We hire out cleaning equipment to solar park operators and farm co-operatives. Their crews wash modules by hand with poles, which is slow and leaves streaks. We need a radio-controlled, battery-driven solar panel cleaning robot. It drives over the modules and washes them with brushes and water from a trailing hose.

A different crew takes it out every week. They will drag it by the hose, drop it on the van floor and wash it down with a jet. Two people must be able to carry it, and our own depot must be able to repair it with hand tools.

It works on framed modules 1,134 mm wide, laid edge to edge. It must stop by itself before its running gear leaves the glass, but not at the gaps between modules. It also needs an emergency stop on the machine. Our water carts have a 1/2 inch hose.

| Need | Target or limit |
|---|---|
| Volume | 300 a year |
| Cost to build | EUR 6,000, tooling spread over the first 300 |
| Washing rate, driving straight | at least 1,000 m² an hour |
| Running time per charge | 3 h |
| Electrical rating | 24 V, 540 W total motor output |
| Floor space in the van, hose and loose parts off | 1,400 x 1,400 mm |
| Mass | 50 kg |
| Slope | 20 degrees, wet |
| Between modules | 10 mm steps, 25 mm gaps |
| Mean pressure on the glass | 10 kPa |
| Water | up to 4 bar, 16 l/min |
| Pull of the hose at its coupling | 50 N, along or down |
| Protection of the electrics | IP65 (IEC 60529) |

---

**What the glass allows**

At the 50 kg limit the robot weighs 490 N. Four tyres with contact patches of 80 by 30 mm would press with 490 / (4 x 0.0024) = 51 kPa, five times the limit. Two tracks, each with 460 by 80 mm on the glass and a 3 mm groove in every 20 mm, give 490 / (0.0736 x 0.85) = 7.8 kPa. They also bridge a 25 mm gap, so I take tracks.

The washing rate sets strip width and speed together. A half-width brush would need about 31 m/min, and stopping distance at an edge grows with the square of speed. I make the brush 1,090 mm long, with 1,084 mm of it bristled. A 32-tooth pulley of 10 mm pitch at 60 rpm gives 19.2 m/min, and 19.2 x 1.084 x 60 = 1,249 m²/h.

With one brush, the tracks run over the washed strip whenever the robot reverses. With a brush at each end, one always follows the tracks, and the robot needn't turn at the end of a row. The second head is the first one turned half round, so it adds no new parts. Each head stands 12 mm toward its drive end, so together they sweep 1,108 mm. That leaves 13 mm at each edge of a 1,134 mm module, mostly frame.

**Driving on a wet slope**

At 20 degrees the weight pulls with 168 N and the hose with 50 N. The brushes turn opposite ways, so their drag cancels. If one stops, the other adds 3.4 / 0.062 = 55 N. The sum is 273 N, or 7 N m per track at the 51 mm pitch radius. One track alone would need 14 N m. I choose 120 W gearmotors rated at 15 N m, with power-off brakes. With two 150 W brush motors, that uses the 540 W.

Each track motor is 195 mm long and the tub is 366 mm wide inside, so two won't fit end to end. They lie at opposite corners, with the battery between two partitions.

A motor's own bearings shouldn't carry the track. Each drives a stainless 303 shaft, held by a ball bearing in a turned housing on the tub wall and by a flanged unit on the skirt. At 30 N m peak the track pulls with 590 N. That bends the 15 mm shaft with about 18 N m, or some 70 MPa across its keyway. A lip seal and an O-ring keep water out of the tub. Three acetal rollers per side carry the lower run.

**Metal that suits 300 a year**

Moulded hoods and covers would shed water well, but I expect a tool for a hood 1,130 mm long to cost tens of thousands of euros. Over 300 robots that takes too much of EUR 6,000. So the tub, decks, hoods and lid are laser-cut and folded 5052 sheet, welded and powder coated.

One extrusion of 20 by 80 mm in 6063 makes both cross members and both brush beams. That is 3.6 m a robot and about 1,100 m a year, which justifies a die. Its screw ports are tapped M8 at the ends, and a rib under its top takes M5 screws. Pulleys and idlers are sawn from a second, toothed extrusion. The heads' end plates are 6061, and shafts are turned from stainless bar.

Two people carry the robot by a handle on each deck, but a crew may lift it by the hoods' lips instead. Each lip then takes 240 N. If all of that is at one end, it pulls 208 mm out from the beam, against the 61 mm between the foot of the hood's end rim and the screw in its tab. The tab is pulled with 240 x 208 / 61 = 818 N. At 3 mm thick it would see about 130 MPa, close to yield, and a dropped robot can crush a foot. So the end rims and their tabs are 4 mm thick, which brings the tab to about 78 MPa. Welding softens the rims themselves to about 90 MPa at yield, and behind the brush one alone would see 240 x 176 / 323 = 131 MPa. Unless the hood is shown to relieve them they must be deeper, and a lift by one end of a lip is still to be tested.

**Brushes that follow the frames**

At a 10 mm step, a rigidly fixed brush would be pressed 10 mm deeper into its bristles. Each head therefore hangs on two lugs and swings about the upper M8 shoulder screws, 10 degrees up and 6 down. The brush can rise 31 mm and fall 18. Two height screws keep the head from sinking and set the bristles, whose free tips would reach 13 mm below the glass.

A motor in line with the brush would add its own 138 mm to one end of the head. I lay it parallel to the brush, behind the beam and beside the end of the chassis, and join the two with a toothed belt in a case 40 mm thick. A cam tightens the belt. To change a brush, the depot removes the belt with its pulleys and the idle-end plate.

**A hose that isn't run over**

A tank is out of the question at nearly 14 l/min, and a hose fixed to the deck would end up under the tracks. So a stainless wand on a swivel puts the coupling's end 990 mm from the swivel's axis. The hose pulls it round.

With 50 N down at the coupling plus its own weight, the wand's root sees 56 N m. A 20 by 3 mm tube has a section modulus of 597 mm³, which gives 94 MPa. The swivel's bearings stand 35 mm apart, so each takes about 57 / 0.035 = 1.6 kN against a static rating of 4.5 kN. The tube yields at about 120 N, before the bearings suffer, and the depot can unscrew one knurled nut and fit another wand. But a steep drag by the hose can bend it: with the brakes on, even a friction of 0.3 takes 147 N.

Twelve nozzles of 1 l/min at 3 bar pass 12 x √(4/3) = 13.9 l/min at 4 bar. A hand valve shuts off the rear six.

**Stopping at the edge**

Four ultrasonic sensors look down 101 mm or more ahead of the tracks' contact. They stop the robot when the surface stays 20 mm too low over 30 mm of travel, so a 25 mm gap passes. That leaves 71 mm to stop from 0.32 m/s, which takes 0.32² / (2 x 0.071) = 0.72 m/s². The sensors' delay and beam width shorten that distance, and have to be worked in.

**Wiring, assembly and service**

The battery holds 24 x 35 = 840 Wh. Its 6 mm² positive lead passes a 50 A fuse and a contactor, and each of four drivers has its own 15 A fuse. With an emergency stop on one side only, someone caught on the other side couldn't reach it, so each skirt has a button, and the two are in series. Either one drops the contactor and brakes with one contact and disables the drivers with the other. Each brush motor's lead ends in a socket on its box, so a head comes off without opening the tub. A 16 mm hose with slack feeds each head.

The chassis is welded first. The track motors go in from above, shafts and rollers from the sides, then the tracks and decks. Electrics follow from above, then the lid with its swivel, the two finished heads, and last the hoses and wand. Tracks are tensioned from outside with the heads on.

**Check against the brief**

- Cost: not costed. The folded sheet and shared extrusion serve it.
- Washing rate: met, 1,249 m²/h against 1,000, at rated speed.
- Running time: to be tested. I estimate a draw of 210 W, so 80 % of the pack lasts 3.2 h.
- Electrical rating: met, 24 V and 540 W.
- Floor space: met, about 1,252 by 1,202 mm against 1,400 each way, over screw heads and nozzles, with the wand off.
- Mass: to be weighed. I estimate 45 kg, but a sum of the pieces comes close to 50. This is the tightest target.
- Slope: missed for want of a safety line, though the torque suffices. Grip is to be tested, since 273 N needs a friction coefficient of 0.59 on wet glass. If it slips, it can slide off onto someone, brakes or not. The chassis therefore needs an eye for a safety line, kept clear of the wand, from a locking reel anchored above it. The reel must take up the slack as the robot climbs, or a brush can wind the line in. The force with which the reel catches the robot, and the line's path past the hoods, wand and hose, have to be worked out before the eye can be placed and sized.
- Steps and gaps: clearance met, with 15 mm under the track rails. The ride over them is to be tested.
- Pressure: met as a mean, 7.8 kPa, or 8.6 with the hose pulling down, against 10. Peaks under pulleys and rollers are to be tested.
- Water: met, 13.9 of 16 l/min at 4 bar, from a 1/2 inch hose.
- Hose pull: met while steady, in the wand at 94 MPa against a yield of about 205, and in its bearings. Fatigue at the wand's welded root has to be worked out. How far the lid flexes under it is to be tested.
- IP65: to be tested.
- Drop on the van floor: not shown. The blow to axles and lugs has to be worked out.
- Hand tools: enough for wand, brushes, belts and heads; for pressed-in bearings, to be tried.
- Radio control: aerial fitted. A stop on a lost signal has to be specified.
- Edge stop: to be tested head-on, missed at a shallow angle. The sensors stand over the middle of the tracks, so there 40 mm of a track's width or more can pass an edge unseen. They must move outward until their whole beams fall outside the tracks, clear of the height screws and lugs there. At each head's drive end the brush motor's plug and its hanging lead are in the way too, so that corner has to be laid out afresh.

Some weak spots stay open:

- The wand has no breakaway, so a snagged hose bends it. It needs one that parts below 120 N.
- Its end passes one rear corner by less than 20 mm, so the hose can rub there. That corner needs a guard.
- With a head fully raised and the hose pulling down, I estimate only about 2 mm between the wand and the front hose elbow. The wand must rise more steeply.

- A battery swap means removing the wand and drawing off a hose before the lid opens. Daily charging goes through a side socket instead.

Open points, not yet in the model that follows:

- Edge sensing, the safety line, the strength of the hoods' end rims and the stop on a lost signal each hold up release.
- Together they add mass, which the 50 kg barely allows, so other pieces must get lighter.

design.py (build123d, millimetres) builds the pieces and their assembly, and ends with product, the parts list, where each made piece names the folder of its shop programs. Its other words: bodies: what moves as one, the first standing still; joins: how the copies of a body hold; joints: a tree, each at 0 in the pose drawn; stops: copies that meet at the end of a range; couples: gears, screws, belts and cables; rolls: how it runs on the floor; cables: drawn only; order: each copy with the way it comes from, and how far; show: about six seconds of the product at work; along: threaded on before the wire is fixed; yearly: how many are made in a year; spec: the ratings, loads, sizes and flows of such a product; drives: what moves each axis. Part 1 of 4:

FILE: design.py
"""Tracked twin-brush robot that washes solar panels. x runs along the brushes, y along the travel (front at -y), z up from the glass.
The right track side and the rear brush head are laid out at +x, +y; the left side and the front head are the same, turned half round."""

import math

from build123d import *


# Tub and cross members
FLOOR_Z, TUB_TOP, TUB_X, TUB_Y, TUB_T = 18, 139, 185, 302, 2
BEND_R = 3
PARTITION_Y, PARTITION_H, PARTITION_T = (9.5, 189), 80, 1.5  # the battery lies between them
LOOM_X, LOOM_Z = 163, 80  # leads pass the battery along the side walls
PROFILE_W, PROFILE_H, PROFILE_Z = 20, 80, 78  # one extrusion for cross members and beams
PROFILE_WALL, PROFILE_CAP, RIB_W, RIB_H = 1.6, 2, 9, 7  # the rib under its top takes M5 screws
PORT_PITCH, PORT_OD, PORT_DEPTH = 44, 12, 20  # two screw ports, tapped M8 at the ends
PROFILE_TOP = PROFILE_Z + PROFILE_H / 2
PORT_Z = (PROFILE_Z + PORT_PITCH / 2, PROFILE_Z - PORT_PITCH / 2)
CROSS_X, CROSS_Y, CROSS_FACE = 338, TUB_Y + PROFILE_W / 2, TUB_Y + PROFILE_W
SENSOR_GLAND_X, MOTOR_GLAND_X, GLAND_ACCESS = 150, 105, 30  # glands in the tub's ends, whose nuts are reached through the cross member
GLAND_L, GLAND_PLAY, GROMMET_HOLE, GROMMET_BORE = {12: 22, 16: 25}, 0.3, 25, 19

# Side decks and handles
DECK_T, DECK_IN, DECK_X, SKIRT_Y, SKIRT_Z = 2.5, 187, 350, 284, 28
DECK_TOP, SKIRT_IN = PROFILE_TOP + DECK_T, DECK_X - DECK_T
DECK_SCREW_X = (220, 300)
HANDLE_X, HANDLE_SPAN, HANDLE_H, HANDLE_D, HANDLE_R, HANDLE_TAIL, HANDLE_THREAD = 335, 120, 32, 8, 12, 14, 20
STOP_Y, LEFT_STOP_Y, STOP_Z, STOP_HOLE, STOP_DEEP, STOP_TRAVEL = -50, 115, 75, 22.3, 47, 5  # an emergency stop through each skirt; the left one's y is given before its side is turned half round
CHARGE_Y, CHARGE_D, CHARGE_DEEP, SKIRT_OPENINGS = -100, 20, 22, (43, 32)  # the skirt slides off over the button and the charging socket
PANEL_X, PANEL_Y, LEFT_PANEL_Y, PANEL_H, PANEL_T = SKIRT_IN - 2, (-128, -20), (70, 160), 38, 3  # their brackets

# Tracks: T10 belt of 124 teeth to DIN 7721 on 32-tooth pulleys
TRACK_X, TRACK_W, TRACK_PITCH, TRACK_TEETH, TRACK_BACK, TRACK_FACING = 244, 80, 10, 32, 2, 4
TRACK_TOOTH, GUIDE_W, GUIDE_H, GUIDE_PLAY = ((1.75, 2.5), (2.65, 0)), 10, 5, 0.5
PULLEY_D, PULLEY_GAP, PULLEY_RIM, PULLEY_HUB, PULLEY_CORE, SPOKES, SPOKE_T = 100, (6.6, 4.2, 2.6), 90, 40, 14, 5, 3
RECESS_D, RECESS_L = 28, 18
AXLE_Z, DRIVE_Y, TRACK_CENTRES = PULLEY_D / 2 + TRACK_BACK + TRACK_FACING, 240, 460
IDLER_Y, TRACK_MID = DRIVE_Y - TRACK_CENTRES, TRACK_X + TRACK_W / 2
ROLLER_D, ROLLER_L, ROLLER_BORE, ROLLER_PITCH = 44, 74, 22, 120
ROLLER_Y = [DRIVE_Y - TRACK_CENTRES / 2 + k * ROLLER_PITCH for k in (-1, 0, 1)]
ROLLER_Z, ROLLER_X = TRACK_BACK + TRACK_FACING + TRACK_TOOTH[0][1] + ROLLER_D / 2, TRACK_MID - ROLLER_L / 2
RAIL_X, RAIL_T, RAIL_R, RAIL_END, RAIL_LOW, RAIL_HIGH = 241, 4, 5, 195, 15, 104
RAIL_IN = RAIL_X - RAIL_T
RAIL_WINDOWS = ((-165, 76, 50), ((STOP_Y + CHARGE_Y) / 2, STOP_Z, 84), (LEFT_STOP_Y, 76, 70))  # y, z, length; 30 high
STAY_Y, STAY_Z, STAY_HEX = 45, 88, 17
STUD_D, STUD_L, ROLLER_HEX, ROLLER_PLAY = 10, 14, 19, 0.3
AXLE_BORE, AXLE_SPIGOT, IDLER_BOLT = 8.5, (12, 3.5), 140
TAKE_UP, IDLER_SLACK = 6, 20  # the idler's travel out and in; from 16 in, the track's guide rib passes over both pulleys
BAR_W, NARROW_BAR, BAR_T = 25, 20, 12  # flat bars for tension blocks, and for stop and lid blocks
TENSION_L, TENSION_EYE, TENSION_GAP, TENSION_LUG = 60, 26, 9, (24, 16, 4)
INNER_BLOCK_L, INNER_EYE, INNER_WINDOW, INNER_SCREW_L = 75, 60, (18, 33), 70  # the window's diameter, and its distance from the eye
TENSION_LUG_Y, INNER_SCREW_X = IDLER_Y - TENSION_EYE - TENSION_GAP, RAIL_IN - BAR_T / 2

# Track drive: 60 mm planetary flange, boss 40, four M5 on 52, shaft 14 with a 5 mm key
TRACK_MOTOR = dict(d=60, gear=72, length=195, boss=(40, 5), circle=52, first=45, shaft=(14, 30), key=(5, 20, 2))
HOUSING_FLANGE, HOUSING_T, HOUSING_D, HOUSING_L, HOUSING_WEB, HOUSING_SPIGOT = 66, 8, 42, 55, 28, (61, 1.2)
SEAL, SEAL_X, BEARING_X = (20, 35, 7), 217, 227
SHAFT_X, SHAFT_END, SOCKET_OD, SOCKET_LEN, SOCKET_DEPTH = 189, 370, 28, 26, 25
TRACK_KEY, SPACER_D = (5, 40, 3), 20  # DIN 6885 key: width, length, depth in the shaft

# Bearings (bore, outside, width, inner ring's outside) and circlips (groove, thickness, ring's width)
B6000, B6002, B6905 = (10, 26, 8, 15.1), (15, 32, 9, 20.4), (25, 42, 9, 30.3)
CLIP10, CLIP15, CLIP25, CLIP32 = (9.6, 1, 1.8), (14.3, 1, 2.2), (23.9, 1.2, 3), (33.7, 1.2, 3.2)
UNIT_BOLTS, UNIT_FOOT, UNIT_BODY, UNIT_H, UNIT_RING, UNIT_SET, UNIT_TILT = 53, 6.5, (42, 13), 18.5, 2, 16, 45  # flanged unit KFL002
SLIP, TIGHT, LEAD = 0.02, 0.02, 0.5  # a slip fit's clearance comes off the shaft; N7 bearing seats; lead-in chamfers
SHAFT_TIGHT, ACETAL_TIGHT, SEAL_T = 0.01, 0.1, 1  # k5 bearing seats; a seat in acetal stays tight when 40 K warmer; bonded seals
STUB_TIGHT, GLUE_GAP = 0.05, 0.1  # steel in aluminium stays tight when 40 K warmer; epoxy, on each side

# Brush head
HEAD_X, BEAM_L, BEAM_Y = 12, 1144, 370  # the head stands 12 toward its drive end
BEAM_IN, BEAM_OUT = BEAM_Y - PROFILE_W / 2, BEAM_Y + PROFILE_W / 2
DRIVE_END, IDLE_END = HEAD_X + BEAM_L / 2, HEAD_X - BEAM_L / 2
BRUSH_Y, BRUSH_Z, BRUSH_L, CORE_D, CORE_WALL = 487, 62, 1090, 60, 1.5
TUFTS, TUFT_TURNS, TUFT_T, TUFT_SWEEP, TUFT_STAGGER = 14, 44, 14, 42, 9  # 45 mm tufts, 150 across when free, lie back as on the glass
PLUG_FLANGE, PLUG_T, PLUG_L, PLUG_WALL, STUB_D, STUB_SEAT, STUB_COLLAR, PIN_D, PIN_AT = 66, 4, 50, 3, 20, 20, (24, 3), 6, 32
HOOD_L, HOOD_R, HOOD_T, HOOD_LIP, HOOD_BACK, RIM_T = 1130, 106, 1.2, 18, 142, 4  # lip and back: degrees round the brush
BRIDGE_W, BRIDGE_PITCH, SLIT_END = 32, 466, 10  # slits run along the hood's fold, between three bridges
RIM_FOOT, RIM_LEG, RIM_TAB, RIM_BEND = 22, 30, (20, 28), 5  # a rim bears on the beam, and its leg ends in a folded tab
RIM_SCREW_X, RIM_SCREW_Z = HOOD_L / 2 - RIM_T - 11, 46  # into the beam's lowest chamber
RIVET_NUT = dict(hole=7, head=(10, 1), bulge=(9.4, 2), length=10.5, neck=(5.6, 5))  # M5, as set
HOOD_SCREW_X = (516, 438, 128, -104, -466, -526)
PIPE_D, PIPE_WALL, PIPE_ANGLE, NOZZLES, NOZZLE_PITCH, NOZZLE_DIP = 22, 4, 20, 6, 200, 35
NOZZLE_X = [(k - (NOZZLES - 1) / 2) * NOZZLE_PITCH for k in range(NOZZLES)]
PIPE_Y = BRUSH_Y + (HOOD_R - PIPE_D / 2) * math.cos(math.radians(PIPE_ANGLE))
PIPE_Z = BRUSH_Z + (HOOD_R - PIPE_D / 2) * math.sin(math.radians(PIPE_ANGLE))
BOSS_D, BOSS_H, BOSS_THREAD, BOSS_SPIGOT, BOSS_NECK, WATER_BORE, BOSS_OPENING = 24, 35, 13, (12, 4), (16, 4), 8, (25, 22.5, 47.5)
BOSS_TOP = PIPE_Z + PIPE_D / 2 + BOSS_H
PIPE_PLUG_L, PIPE_THREAD, RIM_HOLE = 10, 12, 17.5  # taper plug DIN 906 R3/8
PLATE_T = 6
IDLE_OUTLINE = ((358, 38), (470, 26), (498, 26), (515, 45), (515, 100), (385, 118), (358, 118))  # y, z
BELT_CENTRES, BELT_PITCH, BELT_TEETH, BELT_W, BELT_TILT, BELT_TAKE_UP, MOTOR_SLOT = 165, 5, 24, 15, 6, 2, 5.5  # HTD 5M, 450 long
BELT_TOOTH, BELT_LAND, BELT_BACK = ((0.58, 1.94), (1.07, 1.6), (1.44, 0.97), (1.7, 0)), 18.53, 1.74
MOTOR_Y = BRUSH_Y - BELT_CENTRES * math.cos(math.radians(BELT_TILT))
MOTOR_Z = BRUSH_Z + BELT_CENTRES * math.sin(math.radians(BELT_TILT))
BRUSH_MOTOR = dict(d=56, gear=48, length=138, boss=(26, 4), circle=48, first=0, shaft=(12, 32), key=(4, 20, 1.5))
BRUSH_KEY, BELT_PULLEY = (4, 20, 2.5), dict(hub=(27, 8), flange=(42, 1.5), length=28, gap=(3.25, 2.4, 2.16))
CAM_D, CAM_T, CAM_THROW, CAM_LEVER, SCREW_FLANGE = 20, 3, 3, (28, 6, 18), (11.8, 1)  # the lever's length, width and angle; ISO 7380-2 M5
CASE_X = DRIVE_END + PLATE_T
CASE_BACK, CASE_WIDEST, CASE_NOSE = (-36, 39), (58, 44), 35  # along the belt from the motor, and half heights
CASE_T, POST, POST_AT, GASKET_W, GASKET_T, GASKET_SQUEEZE = 2, (8, 5, 32), ((10, 31.5), (145, 26.5)), 5, 3, 0.6
BOX_L, BOX_Y, BOX_LOW, BOX_HIGH, BOX_T = 175, 291, 44, 115, 1.5
BOX_HOLE_X, BOX_ACCESS = (445, 525), 11  # the beam has the box's holes at both ends
DRAIN, DRAIN_IN = (40, 4), 10  # a slot at each end of the box's floor
SOCKET_Y, SOCKET_Z, SOCKET_D, SOCKET_DEEP, SOCKET_FLAT = 338, 84, 16, 12, 0.8  # the brush motor's socket, in the box's end

# Edge sensors measure the distance to the glass, ahead of each end of each track; the beam stands between them and the spray
SENSOR_Y, SENSOR_Z, SENSOR_L, SENSOR_D, TAB_Z, TAB = 341, 45, 44, 12, 60, (26, 30, 3)
LEAD_CLIP_X, LEAD_CLIP_Z = (190, 255), 47

# Float: each head swings on the upper bolts of its lugs, and two height screws set how hard the bristles press
FLOAT_UP, FLOAT_DOWN = 10, 6  # on its lower stop a head's plates stay 7 above the glass
SHOULDER, PIVOT_HEX, PIVOT_THREAD, BUSH = (12, 9), (17, 5), 16, (14, 7, 20, 1)  # flanged bush 12 x 14 x 7
LUG_PLAY, SLOT_PLAY, RELIEF = 1, 0.5, {6: (4.4, 2), 8: (6.2, 2.5), 10: (7.7, 2.5)}  # the plays outlast welding and coating; thread undercuts
LUG_X, LUG_BACK, LUG_LOW, LUG_HIGH = CROSS_X + LUG_PLAY + BUSH[3], (15, 19), 44, 115
PAD_T, PAD_FROM, PAD_TO, PAD_LOW, PAD_HIGH = 4, 310, 402, 46, 112
PAD_Y = BEAM_IN - PAD_T
JACK_X, JACK_Y, JACK_L, JACK_TURNS, BLOCK_L, BLOCK_Z, LEDGE_TOP = 326, 341, 35, 3, 23, 92, 80
LEDGE_T, LEDGE_OUTLINE = 12, ((0, -30), (8, -30), (25, -12), (25, 0), (8, 0), (4, 26), (0, 26))

# Lid
LID_W, LID_L, LID_R, LID_T, LID_LOW, LID_TOP = 390, 652, 35, 2, 122, 148
LID_UNDER = LID_TOP - LID_T
HINGE_X, HINGE_Z, HINGE = 90, 120, dict(size=50, leaf=6, barrel=13, pin=6, split=31, pitch=30, hole=5.3, sink=10.6)
HINGE_PAD, NUT_ROOM = (22, LID_L / 2 - CROSS_FACE), (10, 2.5)  # under the hinges' lower leaves
LID_SCREW_X, LID_SCREW_Z, LID_BLOCK_TOP, LID_PLAY = 110, 132.5, 141, 4  # the rim passes the blocks on a welded frame that is 3 too long
KEYHOLE = (18, 15, 9, 1.5)  # its eye's width and height, throat and lift
THUMB_D, THUMB_COLLAR, THUMB_HEAD, THUMB_SINK, THUMB_THREAD, THUMB_TURNS = 6, (14, 10), (20, 6), 9, 15, 11
LID_SEAT = LID_L / 2 - LID_T - LID_PLAY
LID_GASKET_W, LID_GASKET_T, BACKING = 12, 10, (88, 88, 4)
LID_RIB_AT, LID_RIB_H, LID_RIB_END, LID_RIB_TAPER, LID_RIB_REACH, LEAD_NOTCH = 48, 26, 10, 40, (172, 287), 12
CLIP_X, CLIP_Y, CLIP_DROP = -60, (-266, -120, 45, 210), 7  # for the gauge's lead
ANTENNA_AT, BUTTON_AT, BUTTON_D, GAUGE_Y, GAUGE = (122, -284), (-132, -276), 19, 255, (96, 24, 84, 14)

# Water: ISO 228 ports (major diameter, pitch), 16 mm push-in hose; parallel threads seal on a flat face, taper threads with a sealant that also parts brass from aluminium
G18, G14, G38, M20 = (9.73, 0.907), (13.16, 1.337), (16.66, 1.337), (20, 1.5)
HOSE_D, HOSE_BORE, HOSE_GRIP = 16, 12, 18
SWIVEL_Y, FLANGE_D, FLANGE_T, FLANGE_CIRCLE = -195, 100, 5, 70
BODY_D, BODY_H, BODY_CIRCLE, BODY_BORE, OUTLET_Z, OUTLET_TURN = 58, 44, 50, 25.1, 22, 14
OUTLET_FACE, SPOT_FACE, OUTLET_THREAD, OUTLET_DRILL, FITTING_THREAD = 26, 30, 9, (15.3, 11.2), 7
BODY_Z = LID_TOP + FLANGE_T
BEARING_RELIEF, RING_Z, RING_GROOVE, GALLERY, PORT_D = 36, (15, 29), (21.8, 2.7), (21, 7), 6
SPINDLE_TAIL, SPINDLE_BORE, SPINDLE_PLUG_L, PLUG_THREAD = 3.5, 11.8, 10, 12
SPINDLE_COLLAR, HEAD_D, HEAD_LOW, HEAD_TOP, NUT_RIM, NUT_BOSS = 36, 34, 52, 102, (36, 4), (20, 10)  # the wand's head sits on the spindle's collar, under a nut
STEM_D, STEM_PLAY, STEM_GROOVE, STEM_RING_AT, STEM_PORT, STEM_STUD, HEAD_RELIEF = 22, 0.05, 18.7, 8.5, 8, 10, (23, 10)
HEAD_PIN, HEAD_PIN_AT, HEAD_PIN_OUT, PIN_NOTCH, NOTCH_Z = (3, 10), 14, 3, (3.3, 12, 6), HEAD_LOW + 1.5  # the pin drops into a notch in the collar
WAND_Z, WAND_RISE, WAND_L, WAND_TURN = 241, 2, 936, 223.5  # it rises, so that it passes over the elbows of raised heads with the hose's pull on it
WAND_WALL, WAND_SOCKET, WAND_THREAD, COUPLING_L, COUPLING_GRIP, SUPPLY_GRIP = 3, (20.25, 3.5), 23, 62, 20, 14
FITTING_L, VALVE_AT, VALVE_BODY, VALVE_NECK, ELBOW_H, ELBOW_REACH, ELBOW_TURN = 24, 130, 34, 18, 39, 36, (228, 62)
ELBOW_SEAL = (17.3, 23.8, 2)  # bonded seal G3/8

# Electrics
DECK_Z = FLOOR_Z + TUB_T  # the tub's floor, inside
BATTERY, BATTERY_Y, BATTERY_PLUG_AT, LOOP, LOOP_PITCH = (250, 175, 80), 100, (-90, 40), (130, 20, 16, 1.5), 64
STRAP_W, STRAP_T, STRAP_STUD_X, STRAP_FOOT, PAD_FOAM, PAD_SQUEEZE = 30, 2, 146, 156, 6, 2
FOOT_T = 3
FOOTED = {  # width, length, height, stud pitch; then x, y and turn of each
    "Motor driver": ((60, 96, 26, 84), [(145, -48, 0), (145, -150, 0), (-145, -48, 180), (-145, -150, 180)]),
    "Fuse holder": ((24, 76, 22, 64), [(-73, -10, 90)]),
    "Supply fuses": ((36, 64, 18, 52), [(-76, -48, 90)]),
    "Contactor": ((36, 62, 44, 50), [(-2, -25, 90)]),
    "Drive fuses": ((60, 84, 18, 72), [(72, -30, 90)]),
}
TERMINAL_H, BUZZER_AT = 6, (-104, 100)
BOARD, BOARD_CORNER, BOARD_T, BOARD_Y, BOARD_HOLES, STANDOFF_H, STANDOFF_THREAD = (140, 100), 3, 1.6, -128, (130, 90), 10, 4
BOARD_PLUGS = {  # x, y on the board
    "supply": (-52, 42), "contactor": (-35, 42), "stop": (-17, 42), "precharge": (11, 42), "rear sensor a": (24, 42), "rear sensor b": (38, 42), "right brake": (52, 42),
    "left brake": (-52, -42), "button": (-38, -42), "gauge": (-26, -42), "buzzer": (-14, -42), "left stop": (14, -42), "front sensor a": (38, -42), "front sensor b": (52, -42), "aerial": (37, -14),
    "driver 1": (62, 16), "driver 2": (62, -16), "driver 3": (-62, 16), "driver 4": (-62, -16),
}

PITCH = {3: 0.5, 4: 0.7, 5: 0.8, 6: 1, 8: 1.25, 10: 1.5}
CLEAR = {3: 3.4, 4: 4.5, 5: 5.5, 6: 6.6, 8: 9, 10: 10.5}
CLINCH_HOLE, STANDOFF_HOLE, SINK_D = {5: 6.4, 6: 8.7, 10: 14}, 4.2, 9.2
X, Y, Z = Vector(1, 0, 0), Vector(0, 1, 0), Vector(0, 0, 1)
UP, DOWN = (Align.CENTER, Align.CENTER, Align.MIN), (Align.CENTER, Align.CENTER, Align.MAX)


# ---------------------------------------------------------------- Helpers


def on(x, y, z, up=Z, across=None):
    """A place whose z axis points along up."""
    return Location(Plane((x, y, z), x_dir=across or (Y if abs(Vector(up).X) > 0.9 else X), z_dir=up))


def polar(radius, degrees):
    return radius * math.cos(math.radians(degrees)), radius * math.sin(math.radians(degrees))


def bolt_circle(diameter, first=45, count=4):
    return [polar(diameter / 2, first + k * 360 / count) for k in range(count)]


def rounded(corners, radii):
    """Start, middle and end of the arc at each inner corner of a line."""
    arcs = []
    for a, p, b, radius in zip(corners, corners[1:], corners[2:], radii):
        u, v = (a - p).normalized(), (b - p).normalized()
        half = math.radians(u.get_angle(v)) / 2
        arcs.append((p + u * (radius / math.tan(half)), p + (u + v).normalized() * (radius / math.sin(half) - radius), p + v * (radius / math.tan(half))))
    return arcs


def folded(line, thickness, radii):
    """Section of a bent sheet: line is one face, the metal lies to its left, radii are the inside ones."""
    near = [Vector(*p) for p in line]
    left = [Z.cross(b - a).normalized() for a, b in zip(near, near[1:])]
    far = [p + (m + n) * (thickness / (1 + m.dot(n))) for p, m, n in zip(near, left[:1] + left, left + left[-1:])]
    turns_left = [m.cross(n).Z > 0 for m, n in zip(left, left[1:])]
    with BuildSketch() as section:
        with BuildLine():
            for face, outside in ((near, True), (far, False)):
                last = face[0]
                for start, middle, end in rounded(face, [r + thickness * (turn == outside) for r, turn in zip(radii, turns_left)]):
                    Line(last, start)
                    ThreePointArc(start, middle, end)
                    last = end
                if (face[-1] - last).length > 1e-4:
                    Line(last, face[-1])
            Line(near[0], far[0])
            Line(near[-1], far[-1])
        make_face()
    return section.sketch


def turned(outside, inside=None, start=0, lead=LEAD):
    """Half section of a turned piece from (diameter, up to z) steps, with a lead-in on every outer corner."""
    def stairs(steps):
        return [(d / 2, z) for (d, end), begin in zip(steps, [start] + [z for _, z in steps]) for z in (begin, end)]

    ring = stairs(outside) + stairs(inside or [(0, outside[-1][1])])[::-1]
    points = []
    for a, p, b in zip(ring[-1:] + ring, ring, ring[1:] + ring[:1]):
        u, v = Vector(*a) - Vector(*p), Vector(*b) - Vector(*p)
        cut = min(lead, u.length / 2.5, v.length / 2.5)
        points += [tuple(Vector(*p) + w.normalized() * cut)[:2] for w in (u, v)] if p[0] and v.cross(u).Z > 0 else [p]
    return points


def groove(floor, start, width, outward=True):
    """Cuts a groove with that floor diameter into the half section being sketched."""
    with Locations((floor / 2, start)):
        Rectangle(8, width, align=(Align.MIN if outward else Align.MAX, Align.MIN), mode=Mode.SUBTRACT)


def holes(places, d, depth, point=False):
    """Holes that go in along -z of each place; a blind one ends in the drill's point."""
    with Locations(*places):
        Cylinder(d / 2, depth, align=DOWN, mode=Mode.SUBTRACT)
        if point:
            with Locations((0, 0, -depth)):
                Cone(0, d / 2, 0.3 * d, align=DOWN, mode=Mode.SUBTRACT)


def tapped(places, d, depth, pitch=None):
    """Blind threads, drilled three pitches deeper."""
    pitch = pitch or PITCH[d]
    holes(places, round((d - pitch) * 20) / 20, depth + 3 * pitch, point=True)
    holes(places, d, depth)


def keyed_hole(d):
    """A panel socket's cut-out, with a flat that keeps it from turning."""
    with BuildSketch() as cut:
        Circle(d / 2 + 0.1)
        with Locations((d / 2 + 0.1 - SOCKET_FLAT, 0)):
            Rectangle(d, d, align=(Align.MIN, Align.CENTER), mode=Mode.SUBTRACT)
    return cut.sketch


def keyway(shaft, middle, key):
    """Pocket for a round-ended key, on the +x side of a shaft along z."""
    width, length, depth = key
    with BuildSketch(Plane((shaft / 2 - depth, 0, middle), x_dir=Z, z_dir=X)) as pocket:
        SlotOverall(length, width)
    return pocket.sketch


def toothed(diameter, teeth, gap):
    """Outline of a timing pulley; gap: width at the mouth and at the root, depth."""
    mouth, root, depth = gap
    with BuildSketch() as wheel:
        Circle(diameter / 2)
        with PolarLocations(diameter / 2, teeth):
            Polygon((-depth, -root / 2), (0, -mouth / 2), (1, -mouth / 2), (1, mouth / 2), (0, mouth / 2), (-depth, root / 2), align=None, mode=Mode.SUBTRACT)
    return wheel.sketch


def round_belt(centres, teeth, pitch, radius, tooth, every=1):
    """Points along one face of a belt round two equal pulleys on the x axis; tooth: (half width, depth) from tip to root."""
    wrap = teeth * pitch / 2

    def point(s, r):
        side, s = divmod(s, centres + wrap)
        x, y = (s - centres / 2, r) if s < centres else (centres / 2 + r * math.sin(math.pi * (s - centres) / wrap), r * math.cos(math.pi * (s - centres) / wrap))
        return (-x, -y) if side % 2 else (x, y)

    flank = [(-u, h) for u, h in tooth[::-1]] + list(tooth)
    return [point(k * pitch + u, radius - h) for k in range(0, round(2 * (centres + wrap) / pitch), every) for u, h in flank][::-1]


# ---------------------------------------------------------------- Chassis

FOOTED_AT = {name: [Location((x, y, DECK_Z), (0, 0, turn)) for x, y, turn in spots] for name, (_, spots) in FOOTED.items()}
UNIT_STUDS = [tuple((place * Pos(0, side * FOOTED[name][0][3] / 2)).position)[:2] for name in FOOTED for place in FOOTED_AT[name] for side in (-1, 1)]
STRAP_STUDS = [(side * STRAP_STUD_X, BATTERY_Y) for side in (-1, 1)]
BOARD_POSTS = [(i * BOARD_HOLES[0] / 2, j * BOARD_HOLES[1] / 2) for i in (-1, 0, 1) for j in (-1, 1)]
END_GLANDS = ((SENSOR_GLAND_X, 12), (-SENSOR_GLAND_X, 12), (MOTOR_GLAND_X, 16))
TRACK_BOLTS = bolt_circle(TRACK_MOTOR["circle"], TRACK_MOTOR["first"])
GLAND_HOLE = 12 + GLAND_PLAY
HINGE_HOLE_X = [side * HINGE_X + k * HINGE["pitch"] / 2 for side in (1, -1) for k in (-1, 1)]
HINGE_HOLE_Z = [HINGE_Z + k * HINGE["pitch"] / 2 for k in (-1, 1)]  # on the cross member, on the lid


def make_tub():
    high = TUB_TOP - FLOOR_Z
    with BuildPart() as tub:
        extrude(Plane.XZ * folded([(-TUB_X, high), (-TUB_X, 0), (TUB_X, 0), (TUB_X, high)], TUB_T, [BEND_R] * 2), amount=TUB_Y - TUB_T, both=True)
        for side in (-1, 1):
            drive = on(side * TUB_X, side * DRIVE_Y, AXLE_Z - FLOOR_Z, X * side)
            holes([drive], TRACK_MOTOR["boss"][0] + 0.3, TUB_T)
            holes([drive * Pos(*p) for p in TRACK_BOLTS], CLEAR[5], TUB_T)
            holes([on(side * TUB_X, side * STOP_Y, STOP_Z - FLOOR_Z, X * side)], GLAND_HOLE, TUB_T)  # gland on the right, vent on the left
        holes([on(TUB_X, CHARGE_Y, STOP_Z - FLOOR_Z, X)], 16 + GLAND_PLAY, TUB_T)
        holes([on(-TUB_X, -LEFT_STOP_Y, STOP_Z - FLOOR_Z, -X)], GLAND_HOLE, TUB_T)
        holes([on(-TUB_X, BUZZER_AT[0], BUZZER_AT[1] - FLOOR_Z, -X)], GLAND_HOLE, TUB_T)
        holes([on(x, y, TUB_T) for x, y in UNIT_STUDS], 4, TUB_T)
        holes([on(x, y, TUB_T) for x, y in STRAP_STUDS], 5, TUB_T)
        holes([on(x, y + BOARD_Y, TUB_T) for x, y in BOARD_POSTS], STANDOFF_HOLE, TUB_T)
    return tub.part


def make_tub_end():
    with BuildPart() as end:
        with BuildSketch() as outline:
            Rectangle(2 * TUB_X, TUB_TOP - FLOOR_Z, align=(Align.CENTER, Align.MIN))
            fillet(outline.vertices().group_by(Axis.Y)[0], BEND_R + TUB_T)
            for x, size in END_GLANDS:
                with Locations((x, PROFILE_Z - FLOOR_Z)):
                    Circle((size + GLAND_PLAY) / 2, mode=Mode.SUBTRACT)
        extrude(amount=TUB_T)
    return end.part


def make_partition():
    with BuildPart() as partition:
        with BuildSketch() as outline:
            Rectangle(2 * (TUB_X - TUB_T), PARTITION_H, align=(Align.CENTER, Align.MIN))
            chamfer(outline.vertices().group_by(Axis.Y)[0], 2 * BEND_R)
            with GridLocations(100, 0, 3, 1):
                with Locations((0, PARTITION_H / 2)):
                    SlotOverall(84, 48, mode=Mode.SUBTRACT)
            with Locations(*[(side * LOOM_X, LOOM_Z - DECK_Z) for side in (-1, 1)]):
                Circle(GROMMET_HOLE / 2, mode=Mode.SUBTRACT)
        extrude(amount=PARTITION_T)
    return partition.part


def profile_section():
    """The 20 x 80 extrusion: two screw ports on webs, and a rib under the top wall."""
    inner_w, inner_h = PROFILE_W - 2 * PROFILE_WALL, PROFILE_H - 2 * PROFILE_CAP
    with BuildSketch() as rooms:
        Rectangle(inner_w, inner_h)
        with Locations((0, PROFILE_H / 2)):
            Rectangle(RIB_W, RIB_H, align=(Align.CENTER, Align.MAX), mode=Mode.SUBTRACT)
        with GridLocations(0, PORT_PITCH, 1, 2):
            Circle(PORT_OD / 2, mode=Mode.SUBTRACT)
            Rectangle(PROFILE_W, PROFILE_CAP, mode=Mode.SUBTRACT)
        fillet(rooms.vertices(), 0.6)
    with BuildSketch() as section:
        RectangleRounded(PROFILE_W, PROFILE_H, 1)
        add(rooms.sketch, mode=Mode.SUBTRACT)
        with GridLocations(0, PORT_PITCH, 1, 2):
            Circle(6.8 / 2, mode=Mode.SUBTRACT)
    return section.sketch


def port_ends(length):
    return [on(side * length / 2, 0, z - PROFILE_Z, X * side) for side in (-1, 1) for z in PORT_Z]


def make_cross_member():
    with BuildPart() as member:
        extrude(Plane.YZ * profile_section(), amount=CROSS_X, both=True)
        holes(port_ends(2 * CROSS_X), 8, PORT_DEPTH)
        holes([on(side * x, 0, PROFILE_H / 2) for side in (-1, 1) for x in DECK_SCREW_X], 5, RIB_H)
        holes([on(x, PROFILE_W / 2, 0, Y) for x, _ in END_GLANDS], GLAND_ACCESS, PROFILE_W)
        holes([on(-INNER_SCREW_X, PROFILE_W / 2, AXLE_Z - PROFILE_Z, Y)], CLEAR[6], PROFILE_W)  # the inner tension screw's head bears on the lower web
    return member.part


def make_front_cross_member():
    with BuildPart() as member:
        add(make_cross_member())
        holes([on(x, PROFILE_W / 2, HINGE_HOLE_Z[0] - PROFILE_Z, Y) for x in HINGE_HOLE_X], *NUT_ROOM, point=True)  # for the hinge pads' nuts
    return member.part


def idler_slot(z, width):
    """Adds the slot that the idler slides in to the sketch being drawn."""
    with Locations((IDLER_Y + (IDLER_SLACK - TAKE_UP) / 2, z)):
        SlotCenterToCenter(IDLER_SLACK + TAKE_UP, width)


def make_track_rail():
    """Carries the rollers and the idler's inner end; its leg is welded to the tub, its other end to a cross member."""
    with BuildPart() as rail:
        extrude(folded([(0, -TUB_Y), (0, RAIL_END), (TUB_X - RAIL_X, RAIL_END)], RAIL_T, [RAIL_R]), amount=RAIL_HIGH - RAIL_LOW, dir=Z)
        with BuildSketch(Plane.YZ):
            idler_slot(AXLE_Z - RAIL_LOW, AXLE_SPIGOT[0] + 0.4)
            with Locations(*[(y, ROLLER_Z - RAIL_LOW) for y in ROLLER_Y], (STAY_Y, STAY_Z - RAIL_LOW)):
                Circle(CLINCH_HOLE[STUD_D] / 2)
            for y, z, length in RAIL_WINDOWS:
                with Locations((y, z - RAIL_LOW)):
                    SlotOverall(length, 30)
        extrude(amount=-RAIL_T, mode=Mode.SUBTRACT)
    return rail.part


def stop_bracket(front, rear, stop_y):
    """Welded to a rail, inside the track's loop; it holds a stop button and shields its lead."""
    back = RAIL_X - PANEL_X
    with BuildPart() as bracket:
        extrude(folded([(back, front), (0, front), (0, rear), (back, rear)], PANEL_T, [BEND_R] * 2), amount=PANEL_H / 2, both=True)
        holes([on(0, stop_y, 0, X)], STOP_HOLE, PANEL_T)
    return bracket.part


def make_stop_bracket():
    """The right one holds the charging socket too."""
    with BuildPart() as bracket:
        add(stop_bracket(*PANEL_Y, STOP_Y))
        extrude(on(0, CHARGE_Y, 0, X) * keyed_hole(CHARGE_D), amount=PANEL_T, dir=-X, mode=Mode.SUBTRACT)
    return bracket.part


def make_left_stop_bracket():
    return stop_bracket(*LEFT_PANEL_Y, LEFT_STOP_Y)


def side_deck(openings):
    """Deck and skirt in one; the origin lies on the floor under the skirt's outer face."""
    with BuildPart() as deck:
        extrude(Plane.XZ * folded([(0, SKIRT_Z), (0, DECK_TOP), (DECK_IN - DECK_X, DECK_TOP)], DECK_T, [BEND_R]), amount=SKIRT_Y, both=True)
        with Locations((DECK_IN - DECK_X, 0, DECK_TOP)):
            Box(CROSS_X - DECK_IN, 2 * CROSS_FACE, DECK_T, align=(Align.MIN, Align.CENTER, Align.MAX))
        fillet(deck.edges().filter_by(Axis.X).group_by(Axis.Z)[0], 6)
        holes([on(x - DECK_X, side * CROSS_Y, DECK_TOP) for x in DECK_SCREW_X for side in (-1, 1)], CLEAR[5], DECK_T)
        holes([on(HANDLE_X - DECK_X, side * HANDLE_SPAN / 2, DECK_TOP) for side in (-1, 1)], 8.5, DECK_T)
        with BuildSketch(Plane.YZ):
            idler_slot(AXLE_Z, CLEAR[8])
            with Locations((STAY_Y, STAY_Z)):
                Circle(CLEAR[8] / 2)
            with Locations((DRIVE_Y, AXLE_Z)):
                Circle(B6002[0] / 2 + 1.5)
                with PolarLocations(UNIT_BOLTS / 2, 2, UNIT_TILT):
                    Circle(CLINCH_HOLE[6] / 2)
            for y, d in openings:
                with Locations((y, STOP_Z)):
                    Circle(d / 2)
        extrude(amount=-DECK_T, mode=Mode.SUBTRACT)
    return deck.part


def make_right_deck():
    return side_deck(zip((STOP_Y, CHARGE_Y), SKIRT_OPENINGS))


def make_left_deck():
    return side_deck([(LEFT_STOP_Y, SKIRT_OPENINGS[0])])


def make_handle():
    with BuildPart() as handle:
        with BuildLine(Plane.XZ):
            FilletPolyline((-HANDLE_SPAN / 2, -HANDLE_TAIL), (-HANDLE_SPAN / 2, HANDLE_H), (HANDLE_SPAN / 2, HANDLE_H), (HANDLE_SPAN / 2, -HANDLE_TAIL), radius=HANDLE_R)
        with BuildSketch(Plane((-HANDLE_SPAN / 2, 0, -HANDLE_TAIL))):
            Circle(HANDLE_D / 2)
        sweep()
    return handle.part


def make_ledge():
    """A height screw stands on it; its back spans both webs of the cross member."""
    with BuildPart() as ledge:
        with BuildSketch() as outline:
            Polygon(*LEDGE_OUTLINE, align=None)
            fillet(outline.vertices().filter_by(lambda corner: corner.X > 0), 1.5)
        extrude(amount=LEDGE_T)
    return ledge.part


def make_lid_block():
    """A thumb screw's cone seats in its countersink; the lid touches it nowhere."""
    with BuildPart() as block:
        Box(NARROW_BAR, BAR_T, LID_BLOCK_TOP - PROFILE_TOP, align=(Align.CENTER, Align.MAX, Align.MIN))
        with Locations(on(0, 0, LID_SCREW_Z - PROFILE_TOP, Y)):
            CounterSinkHole(THUMB_D / 2, THUMB_SINK / 2, BAR_T, 90)
    return block.part


def make_hinge_pad():
    """Brings the cross member's face out to the lid's rim; the origin lies on the line of the hinge's screws."""
    with BuildPart() as pad:
        with BuildSketch():
            RectangleRounded(HINGE["size"], HINGE_PAD[0], 3)
            with GridLocations(HINGE["pitch"], 0, 2, 1):
                Circle(CLINCH_HOLE[5] / 2, mode=Mode.SUBTRACT)
        extrude(amount=HINGE_PAD[1])
    return pad.part


# ---------------------------------------------------------------- Running gear

SHAFT_D = B6002[0]
TRACK_KEY_Z, PULLEY_CLIP_X = TRACK_MID - SHAFT_X, TRACK_X + TRACK_W - RECESS_L


def pulley_section():
    """Toothed and spoked extrusion for drive pulleys and idlers."""
    with BuildSketch() as windows:
        Circle(PULLEY_RIM / 2)
        Circle(PULLEY_HUB / 2, mode=Mode.SUBTRACT)
        with PolarLocations(PULLEY_D / 4, SPOKES):
            Rectangle(PULLEY_D / 2, SPOKE_T, mode=Mode.SUBTRACT)
        fillet(windows.vertices(), 3)
    with BuildSketch() as section:
        add(toothed(PULLEY_D, TRACK_TEETH, PULLEY_GAP))
        add(windows.sketch, mode=Mode.SUBTRACT)
        Circle(PULLEY_CORE / 2, mode=Mode.SUBTRACT)
    return section.sketch


PULLEY_GROOVE = (PULLEY_D - 2 * (GUIDE_H + GUIDE_PLAY), (TRACK_W - GUIDE_W) / 2 - GUIDE_PLAY, GUIDE_W + 2 * GUIDE_PLAY)
DRIVE_PULLEY_BORE = [(RECESS_D, RECESS_L), (SHAFT_D, TRACK_W - RECESS_L), (RECESS_D, TRACK_W)]
IDLER_BORE = [(B6002[1] - TIGHT, B6002[2]), (RECESS_D, TRACK_W - B6002[2]), (B6002[1] - TIGHT, TRACK_W)]
HUB_KEYWAY = SHAFT_D / 2 + 2.3


def track_pulley(bore, keyed):
    with BuildPart() as pulley:
        extrude(pulley_section(), amount=TRACK_W)
        with BuildSketch(Plane.XZ):
            Rectangle(PULLEY_D / 2 + 1, TRACK_W, align=Align.MIN)
            Polygon(*turned([(PULLEY_D + 4, TRACK_W)], bore), align=None, mode=Mode.SUBTRACT)
            with Locations((PULLEY_GROOVE[0] / 2, PULLEY_GROOVE[1])):  # for the track's guide rib; open to the spokes, so that dirt falls through
                Rectangle(2 * GUIDE_H, PULLEY_GROOVE[2], align=Align.MIN)
        revolve(axis=Axis.Z, mode=Mode.SUBTRACT)
        if keyed:
            Box(HUB_KEYWAY, TRACK_KEY[0], TRACK_W, align=(Align.MIN, Align.CENTER, Align.MIN), mode=Mode.SUBTRACT)
    return pulley.part


def make_drive_pulley():
    return track_pulley(DRIVE_PULLEY_BORE, True)


def make_idler():
    return track_pulley(IDLER_BORE, False)


def make_drive_housing():
    """Centred on the gearbox's boss, with an O-ring against the tub outside its screws; holds the lip seal and the inner bearing."""
    boss, seal_end, bearing = TRACK_MOTOR["boss"][0], SEAL_X + SEAL[2] - TUB_X, BEARING_X - TUB_X
    with BuildPart() as housing:
        with BuildSketch(Plane.XZ):
            Polygon(*turned([HOUSING_SPIGOT, (HOUSING_FLANGE, HOUSING_T), (HOUSING_D, HOUSING_L)], [(boss, 3.5), (SEAL[1], seal_end), (HOUSING_WEB, bearing), (B6002[1], HOUSING_L)], lead=0.3), align=None)
            groove(CLIP32[0], bearing + B6002[2], CLIP32[1] + 0.1, outward=False)
        revolve(axis=Axis.Z)
        holes([on(x, y, HOUSING_T) for x, y in TRACK_BOLTS], CLEAR[5], HOUSING_T)
    return housing.part


def make_drive_shaft():
    """Its slotted socket takes the gearmotor's keyed shaft."""
    bore, width = TRACK_MOTOR["shaft"][0], TRACK_MOTOR["key"][0]
    steps = [(SOCKET_OD, SOCKET_LEN), (SEAL[0], BEARING_X - SHAFT_X), (SHAFT_D + SHAFT_TIGHT, BEARING_X + B6002[2] - SHAFT_X), (SHAFT_D - SLIP, SHAFT_END - SHAFT_X)]
    with BuildPart() as shaft:
        with BuildSketch(Plane.XZ):
            Polygon(*turned(steps, [(bore, SOCKET_DEPTH), (0, steps[-1][1])]), align=None)
            groove(CLIP15[0], PULLEY_CLIP_X - SHAFT_X, CLIP15[1] + 0.1)
        revolve(axis=Axis.Z)
        holes([on(0, 0, SOCKET_DEPTH - 1, -Z)], bore - 0.3, 2, point=True)
        extrude(keyway(SOCKET_OD, 0, (width, 2 * (SOCKET_DEPTH - 1), SOCKET_OD / 2 - 5)), amount=SOCKET_OD, dir=X, mode=Mode.SUBTRACT)
        extrude(keyway(SHAFT_D, TRACK_KEY_Z, TRACK_KEY), amount=SHAFT_D, dir=X, mode=Mode.SUBTRACT)
    return shaft.part


def make_pulley_spacer():
    length = TRACK_X + RECESS_L - BEARING_X - B6002[2]
    with BuildPart() as spacer:
        with BuildSketch(Plane.XZ):
            Polygon(*turned([(SPACER_D, length)], [(SHAFT_D + 0.2, length)], lead=0.3), align=None)
        revolve(axis=Axis.Z)
    return spacer.part


def make_idler_axle():
    """Hollow: one bolt, turned from outside, clamps it between skirt and rail. Its spigot slides in the rail's slot."""
    span = SKIRT_IN - RAIL_X
    with BuildPart() as axle:
        with BuildSketch(Plane.XZ):
            Polygon(*turned([(AXLE_SPIGOT[0], 0), (SHAFT_D + 4, TRACK_X - RAIL_X), (SHAFT_D - SLIP, span)], [(AXLE_BORE, span)], -AXLE_SPIGOT[1]), align=None)
            groove(CLIP15[0], TRACK_X + TRACK_W - RAIL_X, CLIP15[1] + 0.1)
        revolve(axis=Axis.Z)
    return axle.part


def tension_block(length, nose, eye, thread):
    with BuildPart() as block:
        with Locations((-nose, 0)):
            Box(length, BAR_W, BAR_T, align=(Align.MIN, Align.CENTER, Align.MIN))
        holes([on(0, 0, BAR_T)], eye, BAR_T)
        holes([on(-nose, 0, BAR_T / 2, -X)], 6, thread)
    return block.part


def make_tension_block():
    return tension_block(TENSION_L, TENSION_EYE, CLEAR[8], TENSION_EYE)


def make_inner_tension_block():
    """Its eye is tapped, and is the nut of the idler's bolt. Its screw runs on into the window, and stays in its thread over the idler's whole travel."""
    window, at = INNER_WINDOW
    with BuildPart() as block:
        add(tension_block(INNER_BLOCK_L, INNER_EYE, 8, INNER_EYE - at))
        holes([on(-at, 0, BAR_T)], window, BAR_T)
    return block.part


def make_tension_lug():
    width, height, thick = TENSION_LUG
    with BuildPart() as lug:
        with BuildSketch() as outline:
            Rectangle(width, height, align=(Align.CENTER, Align.MIN))
            fillet(outline.vertices().group_by(Axis.Y)[-1], 6)
        extrude(amount=thick)
        holes([on(0, BAR_T / 2, thick)], CLEAR[6], thick)
    return lug.part


def make_roller():
    seat, wide = B6000[1] - ACETAL_TIGHT, B6000[2]
    with BuildPart() as roller:
        with BuildSketch(Plane.XZ):
            Polygon(*turned([(ROLLER_D, ROLLER_L)], [(seat, wide), (ROLLER_BORE, ROLLER_L - wide), (seat, ROLLER_L)]), align=None)
            groove(ROLLER_D - 2 * (GUIDE_H - TRACK_TOOTH[0][1] + 1), ROLLER_L / 2 - GUIDE_W / 2 - 1, GUIDE_W + 2)
        revolve(axis=Axis.Z)
    return roller.part


ROLLER_COLLAR = 4


def make_roller_axle():
    """A deep socket on its hexagon screws it into the rail, and the roller then slips on."""
    seat = ROLLER_X - RAIL_X
    with BuildPart() as axle:
        with BuildSketch(Plane.XZ):
            Polygon(*turned([(STUD_D, 0), (ROLLER_HEX + 6, ROLLER_COLLAR), (B6000[0] + 4, seat), (B6000[0] - SLIP, seat + ROLLER_L + 3)], start=-STUD_L), align=None)
            groove(CLIP10[0], seat + ROLLER_L + ROLLER_PLAY, CLIP10[1] + 0.1)
        revolve(axis=Axis.Z)
        with BuildSketch():
            RegularPolygon(ROLLER_HEX / 2, 6, major_radius=False)
        extrude(amount=2 * ROLLER_L, both=True, mode=Mode.INTERSECT)
    return axle.part


def make_stay():
    """Hexagon bar, screwed into the rail from outside."""
    length = SKIRT_IN - RAIL_X
    with BuildPart() as stay:
        with BuildSketch(Plane.XZ):
            Polygon(*turned([(STUD_D, 0), (STAY_HEX + 6, length)], start=-STUD_L), align=None)
        revolve(axis=Axis.Z)
        with BuildSketch():
            RegularPolygon(STAY_HEX / 2, 6, major_radius=False)
        extrude(amount=2 * length, both=True, mode=Mode.INTERSECT)
        tapped([on(0, 0, length)], 8, PORT_DEPTH)
    return stay.part


def make_track():
    """Steel-corded belt with a guide rib and a grooved rubber facing."""
    land, path = PULLEY_D / 2, (TRACK_CENTRES, TRACK_TEETH, TRACK_PITCH)
    with BuildPart() as track:
        with BuildSketch():
            Polygon(*round_belt(*path, AXLE_Z, ((1, 2.5), (1.5, 0), (6, 0)), every=2), align=None)
            Polygon(*round_belt(*path, land, TRACK_TOOTH), align=None, mode=Mode.SUBTRACT)
        extrude(amount=TRACK_W / 2, both=True)
        with BuildSketch():
            SlotCenterToCenter(TRACK_CENTRES, 2 * land + 2)
            SlotCenterToCenter(TRACK_CENTRES, 2 * (land - GUIDE_H), mode=Mode.SUBTRACT)
        extrude(amount=GUIDE_W / 2, both=True)
    return track.part


# ---------------------------------------------------------------- Brush head

CASE = on(DRIVE_END, MOTOR_Y, MOTOR_Z, X, (0, *polar(1, -BELT_TILT)))  # origin on the motor's axis, x toward the brush
POSTS = [(u, side * v) for u, v in POST_AT for side in (-1, 1)]

MOTOR_BOLTS = bolt_circle(BRUSH_MOTOR["circle"], BRUSH_MOTOR["first"])  # outside the pulley's flange, and clear of the belt's runs
CAM_AT = (MOTOR_BOLTS[0][0] + (SCREW_FLANGE[0] + CAM_D) / 2, -CAM_THROW)


def make_beam():
    with BuildPart() as beam:
        extrude(Plane.YZ * profile_section(), amount=BEAM_L / 2, both=True)
        holes(port_ends(BEAM_L), 8, PORT_DEPTH)
        holes([on(x - HEAD_X, 0, PROFILE_H / 2) for x in HOOD_SCREW_X], 5, RIB_H)
        for face, d in ((-1, CLEAR[5]), (1, BOX_ACCESS)):  # the box's screws go in through the outer wall and bear on the inner one
            holes([on(side * x, face * PROFILE_W / 2, 0, Y * face) for side in (-1, 1) for x in BOX_HOLE_X], d, PROFILE_WALL)
        holes([on(side * RIM_SCREW_X, PROFILE_W / 2, RIM_SCREW_Z - PROFILE_Z, Y) for side in (-1, 1)], RIVET_NUT["hole"], PROFILE_WALL)
    return beam.part


def make_lug():
    """The origin is the pivot; the ends of the curved slot limit the float."""
    reach, low, high = PAD_Y - CROSS_Y, LUG_LOW - PORT_Z[0], LUG_HIGH - PORT_Z[0]
    play = math.degrees(SLOT_PLAY / PORT_PITCH)
    with BuildPart() as lug:
        with BuildSketch() as outline:
            Polygon((reach, PAD_LOW + 4 - PORT_Z[0]), (reach, PAD_HIGH - 4 - PORT_Z[0]), (reach / 2, high), (-LUG_BACK[0], high), (-LUG_BACK[1], low), (reach / 2, low), align=None)
            fillet(outline.vertices().sort_by(Axis.X)[:4], 12)
            Circle(BUSH[0] / 2, mode=Mode.SUBTRACT)
            SlotArc(Edge.make_circle(PORT_PITCH, start_angle=270 - FLOAT_UP + play, end_angle=270 + FLOAT_DOWN - play), SHOULDER[0] + 2 * SLOT_PLAY, mode=Mode.SUBTRACT)
        extrude(amount=PLATE_T)
    return lug.part


def make_pivot_screw():
    """Shoulder screw whose shoulder covers the whole end of a screw port; a spanner reaches its head beside the motor box."""
    (across, high), (neck, width) = PIVOT_HEX, RELIEF[8]
    with BuildPart() as screw:
        with BuildSketch(Plane.XZ):
            Polygon(*turned([(8, 0), (SHOULDER[0] - SLIP, SHOULDER[1]), (across + 6, SHOULDER[1] + high)], start=-PIVOT_THREAD, lead=0.3), align=None)
            with Locations((neck / 2, 0)):
                Rectangle(2, width, align=(Align.MIN, Align.MAX), mode=Mode.SUBTRACT)
            with Locations((across / 2, SHOULDER[1] + high)):  # chamfer over the hexagon's corners
                Rectangle(6, 3, rotation=-30, align=Align.MIN, mode=Mode.SUBTRACT)
        revolve(axis=Axis.Z)
        with BuildSketch():
            RegularPolygon(across / 2, 6, major_radius=False)
        extrude(amount=2 * PIVOT_THREAD, both=True, mode=Mode.INTERSECT)
    return screw.part


def make_lug_pad():
    with BuildPart() as pad:
        with BuildSketch():
            RectangleRounded(PAD_TO - PAD_FROM, PAD_HIGH - PAD_LOW, 3)
        extrude(amount=PAD_T)
    return pad.part


def make_stop_block():
    with BuildPart() as block:
        Box(NARROW_BAR, BLOCK_L, BAR_T, align=(Align.CENTER, Align.MAX, Align.MIN))
        holes([on(0, JACK_Y - PAD_Y, BAR_T)], 8, BAR_T)
    return block.part


def make_sensor_tab():
    width, length, thick = TAB
    with BuildPart() as tab:
        with BuildSketch() as outline:
            Rectangle(width, length, align=(Align.CENTER, Align.MIN))
            fillet(outline.vertices().group_by(Axis.Y)[-1], 8)
            with Locations((0, SENSOR_Y - CROSS_FACE)):
                Circle(GLAND_HOLE / 2, mode=Mode.SUBTRACT)
        extrude(amount=thick)
    return tab.part


def hood_line():
    """The hood's underside about the brush axis: flange, fold, the point where the arch's tangents meet, lip."""
    flange, back = PROFILE_TOP - BRUSH_Z, polar(HOOD_R, HOOD_BACK)
    fold = back[0] - (back[1] - flange) / math.tan(math.radians(HOOD_BACK - 90))
    peak = polar(HOOD_R / math.cos(math.radians(HOOD_BACK - HOOD_LIP) / 2), (HOOD_BACK + HOOD_LIP) / 2)
    return [(BEAM_IN - BRUSH_Y, flange), (fold, flange), peak, polar(HOOD_R, HOOD_LIP)]


def make_hood():
    width, low, high = BOSS_OPENING
    middle = (low + high) / 2
    (start, _, end), = rounded([Vector(*p) for p in hood_line()[:3]], [BEND_R + HOOD_T])
    centre = start + Y * (BEND_R + HOOD_T)
    slits = ((BRIDGE_W / 2, BRIDGE_PITCH - BRIDGE_W / 2), (BRIDGE_PITCH + BRIDGE_W / 2, HOOD_L / 2 - SLIT_END))
    with BuildPart() as hood:
        extrude(Plane.YZ * folded(hood_line(), HOOD_T, [BEND_R, HOOD_R]), amount=HOOD_L / 2, both=True)
        holes([on(x - HEAD_X, BEAM_Y - BRUSH_Y, PROFILE_TOP + HOOD_T - BRUSH_Z) for x in HOOD_SCREW_X], CLEAR[6], HOOD_T)  # wide, so that the rims can be pushed against the beam
        with BuildSketch(Plane((0, 0, 0), x_dir=(0, *polar(1, middle + 90)), z_dir=(0, *polar(1, middle)))):  # opening for the inlet boss
            RectangleRounded(2 * HOOD_R * math.sin(math.radians(high - middle)), width, 9)
        extrude(amount=2 * HOOD_R, mode=Mode.SUBTRACT)
        for near, far in slits:  # as wide as the fold
            with BuildSketch(*[Plane.YZ.offset(side * (near + far) / 2) for side in (-1, 1)]):
                Polygon(centre, 2 * start - centre, 2 * end - centre, align=None)
            extrude(amount=(far - near) / 2, both=True, mode=Mode.SUBTRACT)
    return hood.part


PIPE_END, RIM_SEAT = HOOD_L / 2 - RIM_T, BEAM_OUT + RIVET_NUT["head"][1]


def make_hood_rim():
    """Holds the drive end of the hood both ways: its foot bears on the top of the beam's face, and its tab is screwed to the bottom.
    The spray pipe's plug passes through it."""
    back, fold, inner, beam, seat = polar(HOOD_R, HOOD_BACK), hood_line()[1], HOOD_R - PIPE_D, BEAM_OUT - BRUSH_Y, RIM_SEAT - BRUSH_Y
    (reach, high), sole, low = RIM_TAB, fold[1] - RIM_FOOT, PROFILE_TOP - PROFILE_H - BRUSH_Z
    toe, root = (-math.sqrt(inner**2 - sole**2), sole), seat + RIM_T + RIM_BEND + 2
    with BuildPart() as rim:
        with BuildSketch():
            with BuildLine():
                ThreePointArc(polar(HOOD_R, PIPE_ANGLE), (0, HOOD_R), back)
                Polyline(back, fold, (beam, fold[1]), (beam, sole), (root, low + high), (root, low), (beam + RIM_LEG, low), toe)
                ThreePointArc(toe, (0, inner), polar(inner, PIPE_ANGLE))
                TangentArc(polar(inner, PIPE_ANGLE), polar(HOOD_R, PIPE_ANGLE), tangent=polar(1, PIPE_ANGLE - 90))
            make_face()
            with Locations((PIPE_Y - BRUSH_Y, PIPE_Z - BRUSH_Z)):
                Circle(RIM_HOLE / 2, mode=Mode.SUBTRACT)
        extrude(amount=RIM_T)
        extrude(Plane.XZ.offset(-low) * folded([(root, RIM_T), (seat, RIM_T), (seat, -reach)], RIM_T, [RIM_BEND]), amount=high, dir=Y)
        holes([on(seat, RIM_SCREW_Z - BRUSH_Z, RIM_SCREW_X - PIPE_END, -X)], CLEAR[6], RIM_T)
    return rim.part


def make_idle_hood_rim():
    with BuildPart() as rim:
        add(make_hood_rim())
        mirror(about=Plane.XY, mode=Mode.REPLACE)
    return rim.part


NOZZLE_WAY = Vector(0, *polar(1, -NOZZLE_DIP))


def make_spray_pipe():
    """A screwed plug shuts each end, and comes out for flushing."""
    with BuildPart() as pipe:
        with BuildSketch(Plane.YZ):
            Circle(PIPE_D / 2)
            Circle(PIPE_D / 2 - PIPE_WALL, mode=Mode.SUBTRACT)
        extrude(amount=PIPE_END, both=True)
        tapped([on(side * PIPE_END, 0, 0, X * side) for side in (-1, 1)], G38[0], PIPE_THREAD, G38[1])
        holes([on(*(X * x + NOZZLE_WAY * (PIPE_D / 2)), NOZZLE_WAY) for x in NOZZLE_X], G18[0], PIPE_D / 2)  # G1/8
        holes([on(0, 0, PIPE_D / 2)], BOSS_SPIGOT[0], PIPE_D / 2)
    return pipe.part


def make_inlet_boss():
    """Its neck leaves room to weld it to the pipe all round."""
    with BuildPart() as boss:
        with BuildSketch(Plane.XZ):
            Polygon(*turned([(BOSS_SPIGOT[0] - 0.1, 0), BOSS_NECK, (BOSS_D, BOSS_H)], [(WATER_BORE, BOSS_H)], start=-BOSS_SPIGOT[1], lead=0.3), align=None)
        revolve(axis=Axis.Z)
        tapped([on(0, 0, BOSS_H)], G38[0], BOSS_THREAD, G38[1])  # G3/8
    return boss.part


def case_line():
    """The upper half of the drive case's outline: middle of the back, back corner, widest point, corner round the nose, tip."""
    dx, dy = BELT_CENTRES - CASE_WIDEST[0], CASE_WIDEST[1]
    slope = math.atan2(dy, dx) - math.asin(CASE_NOSE / math.hypot(dx, dy))
    tip = BELT_CENTRES + CASE_NOSE
    return [(CASE_BACK[0], 0), CASE_BACK, CASE_WIDEST, (tip, dy - (tip - CASE_WIDEST[0]) * math.tan(slope)), (tip, 0)]


CASE_RADII = (BEND_R + CASE_T, 60, CASE_NOSE)
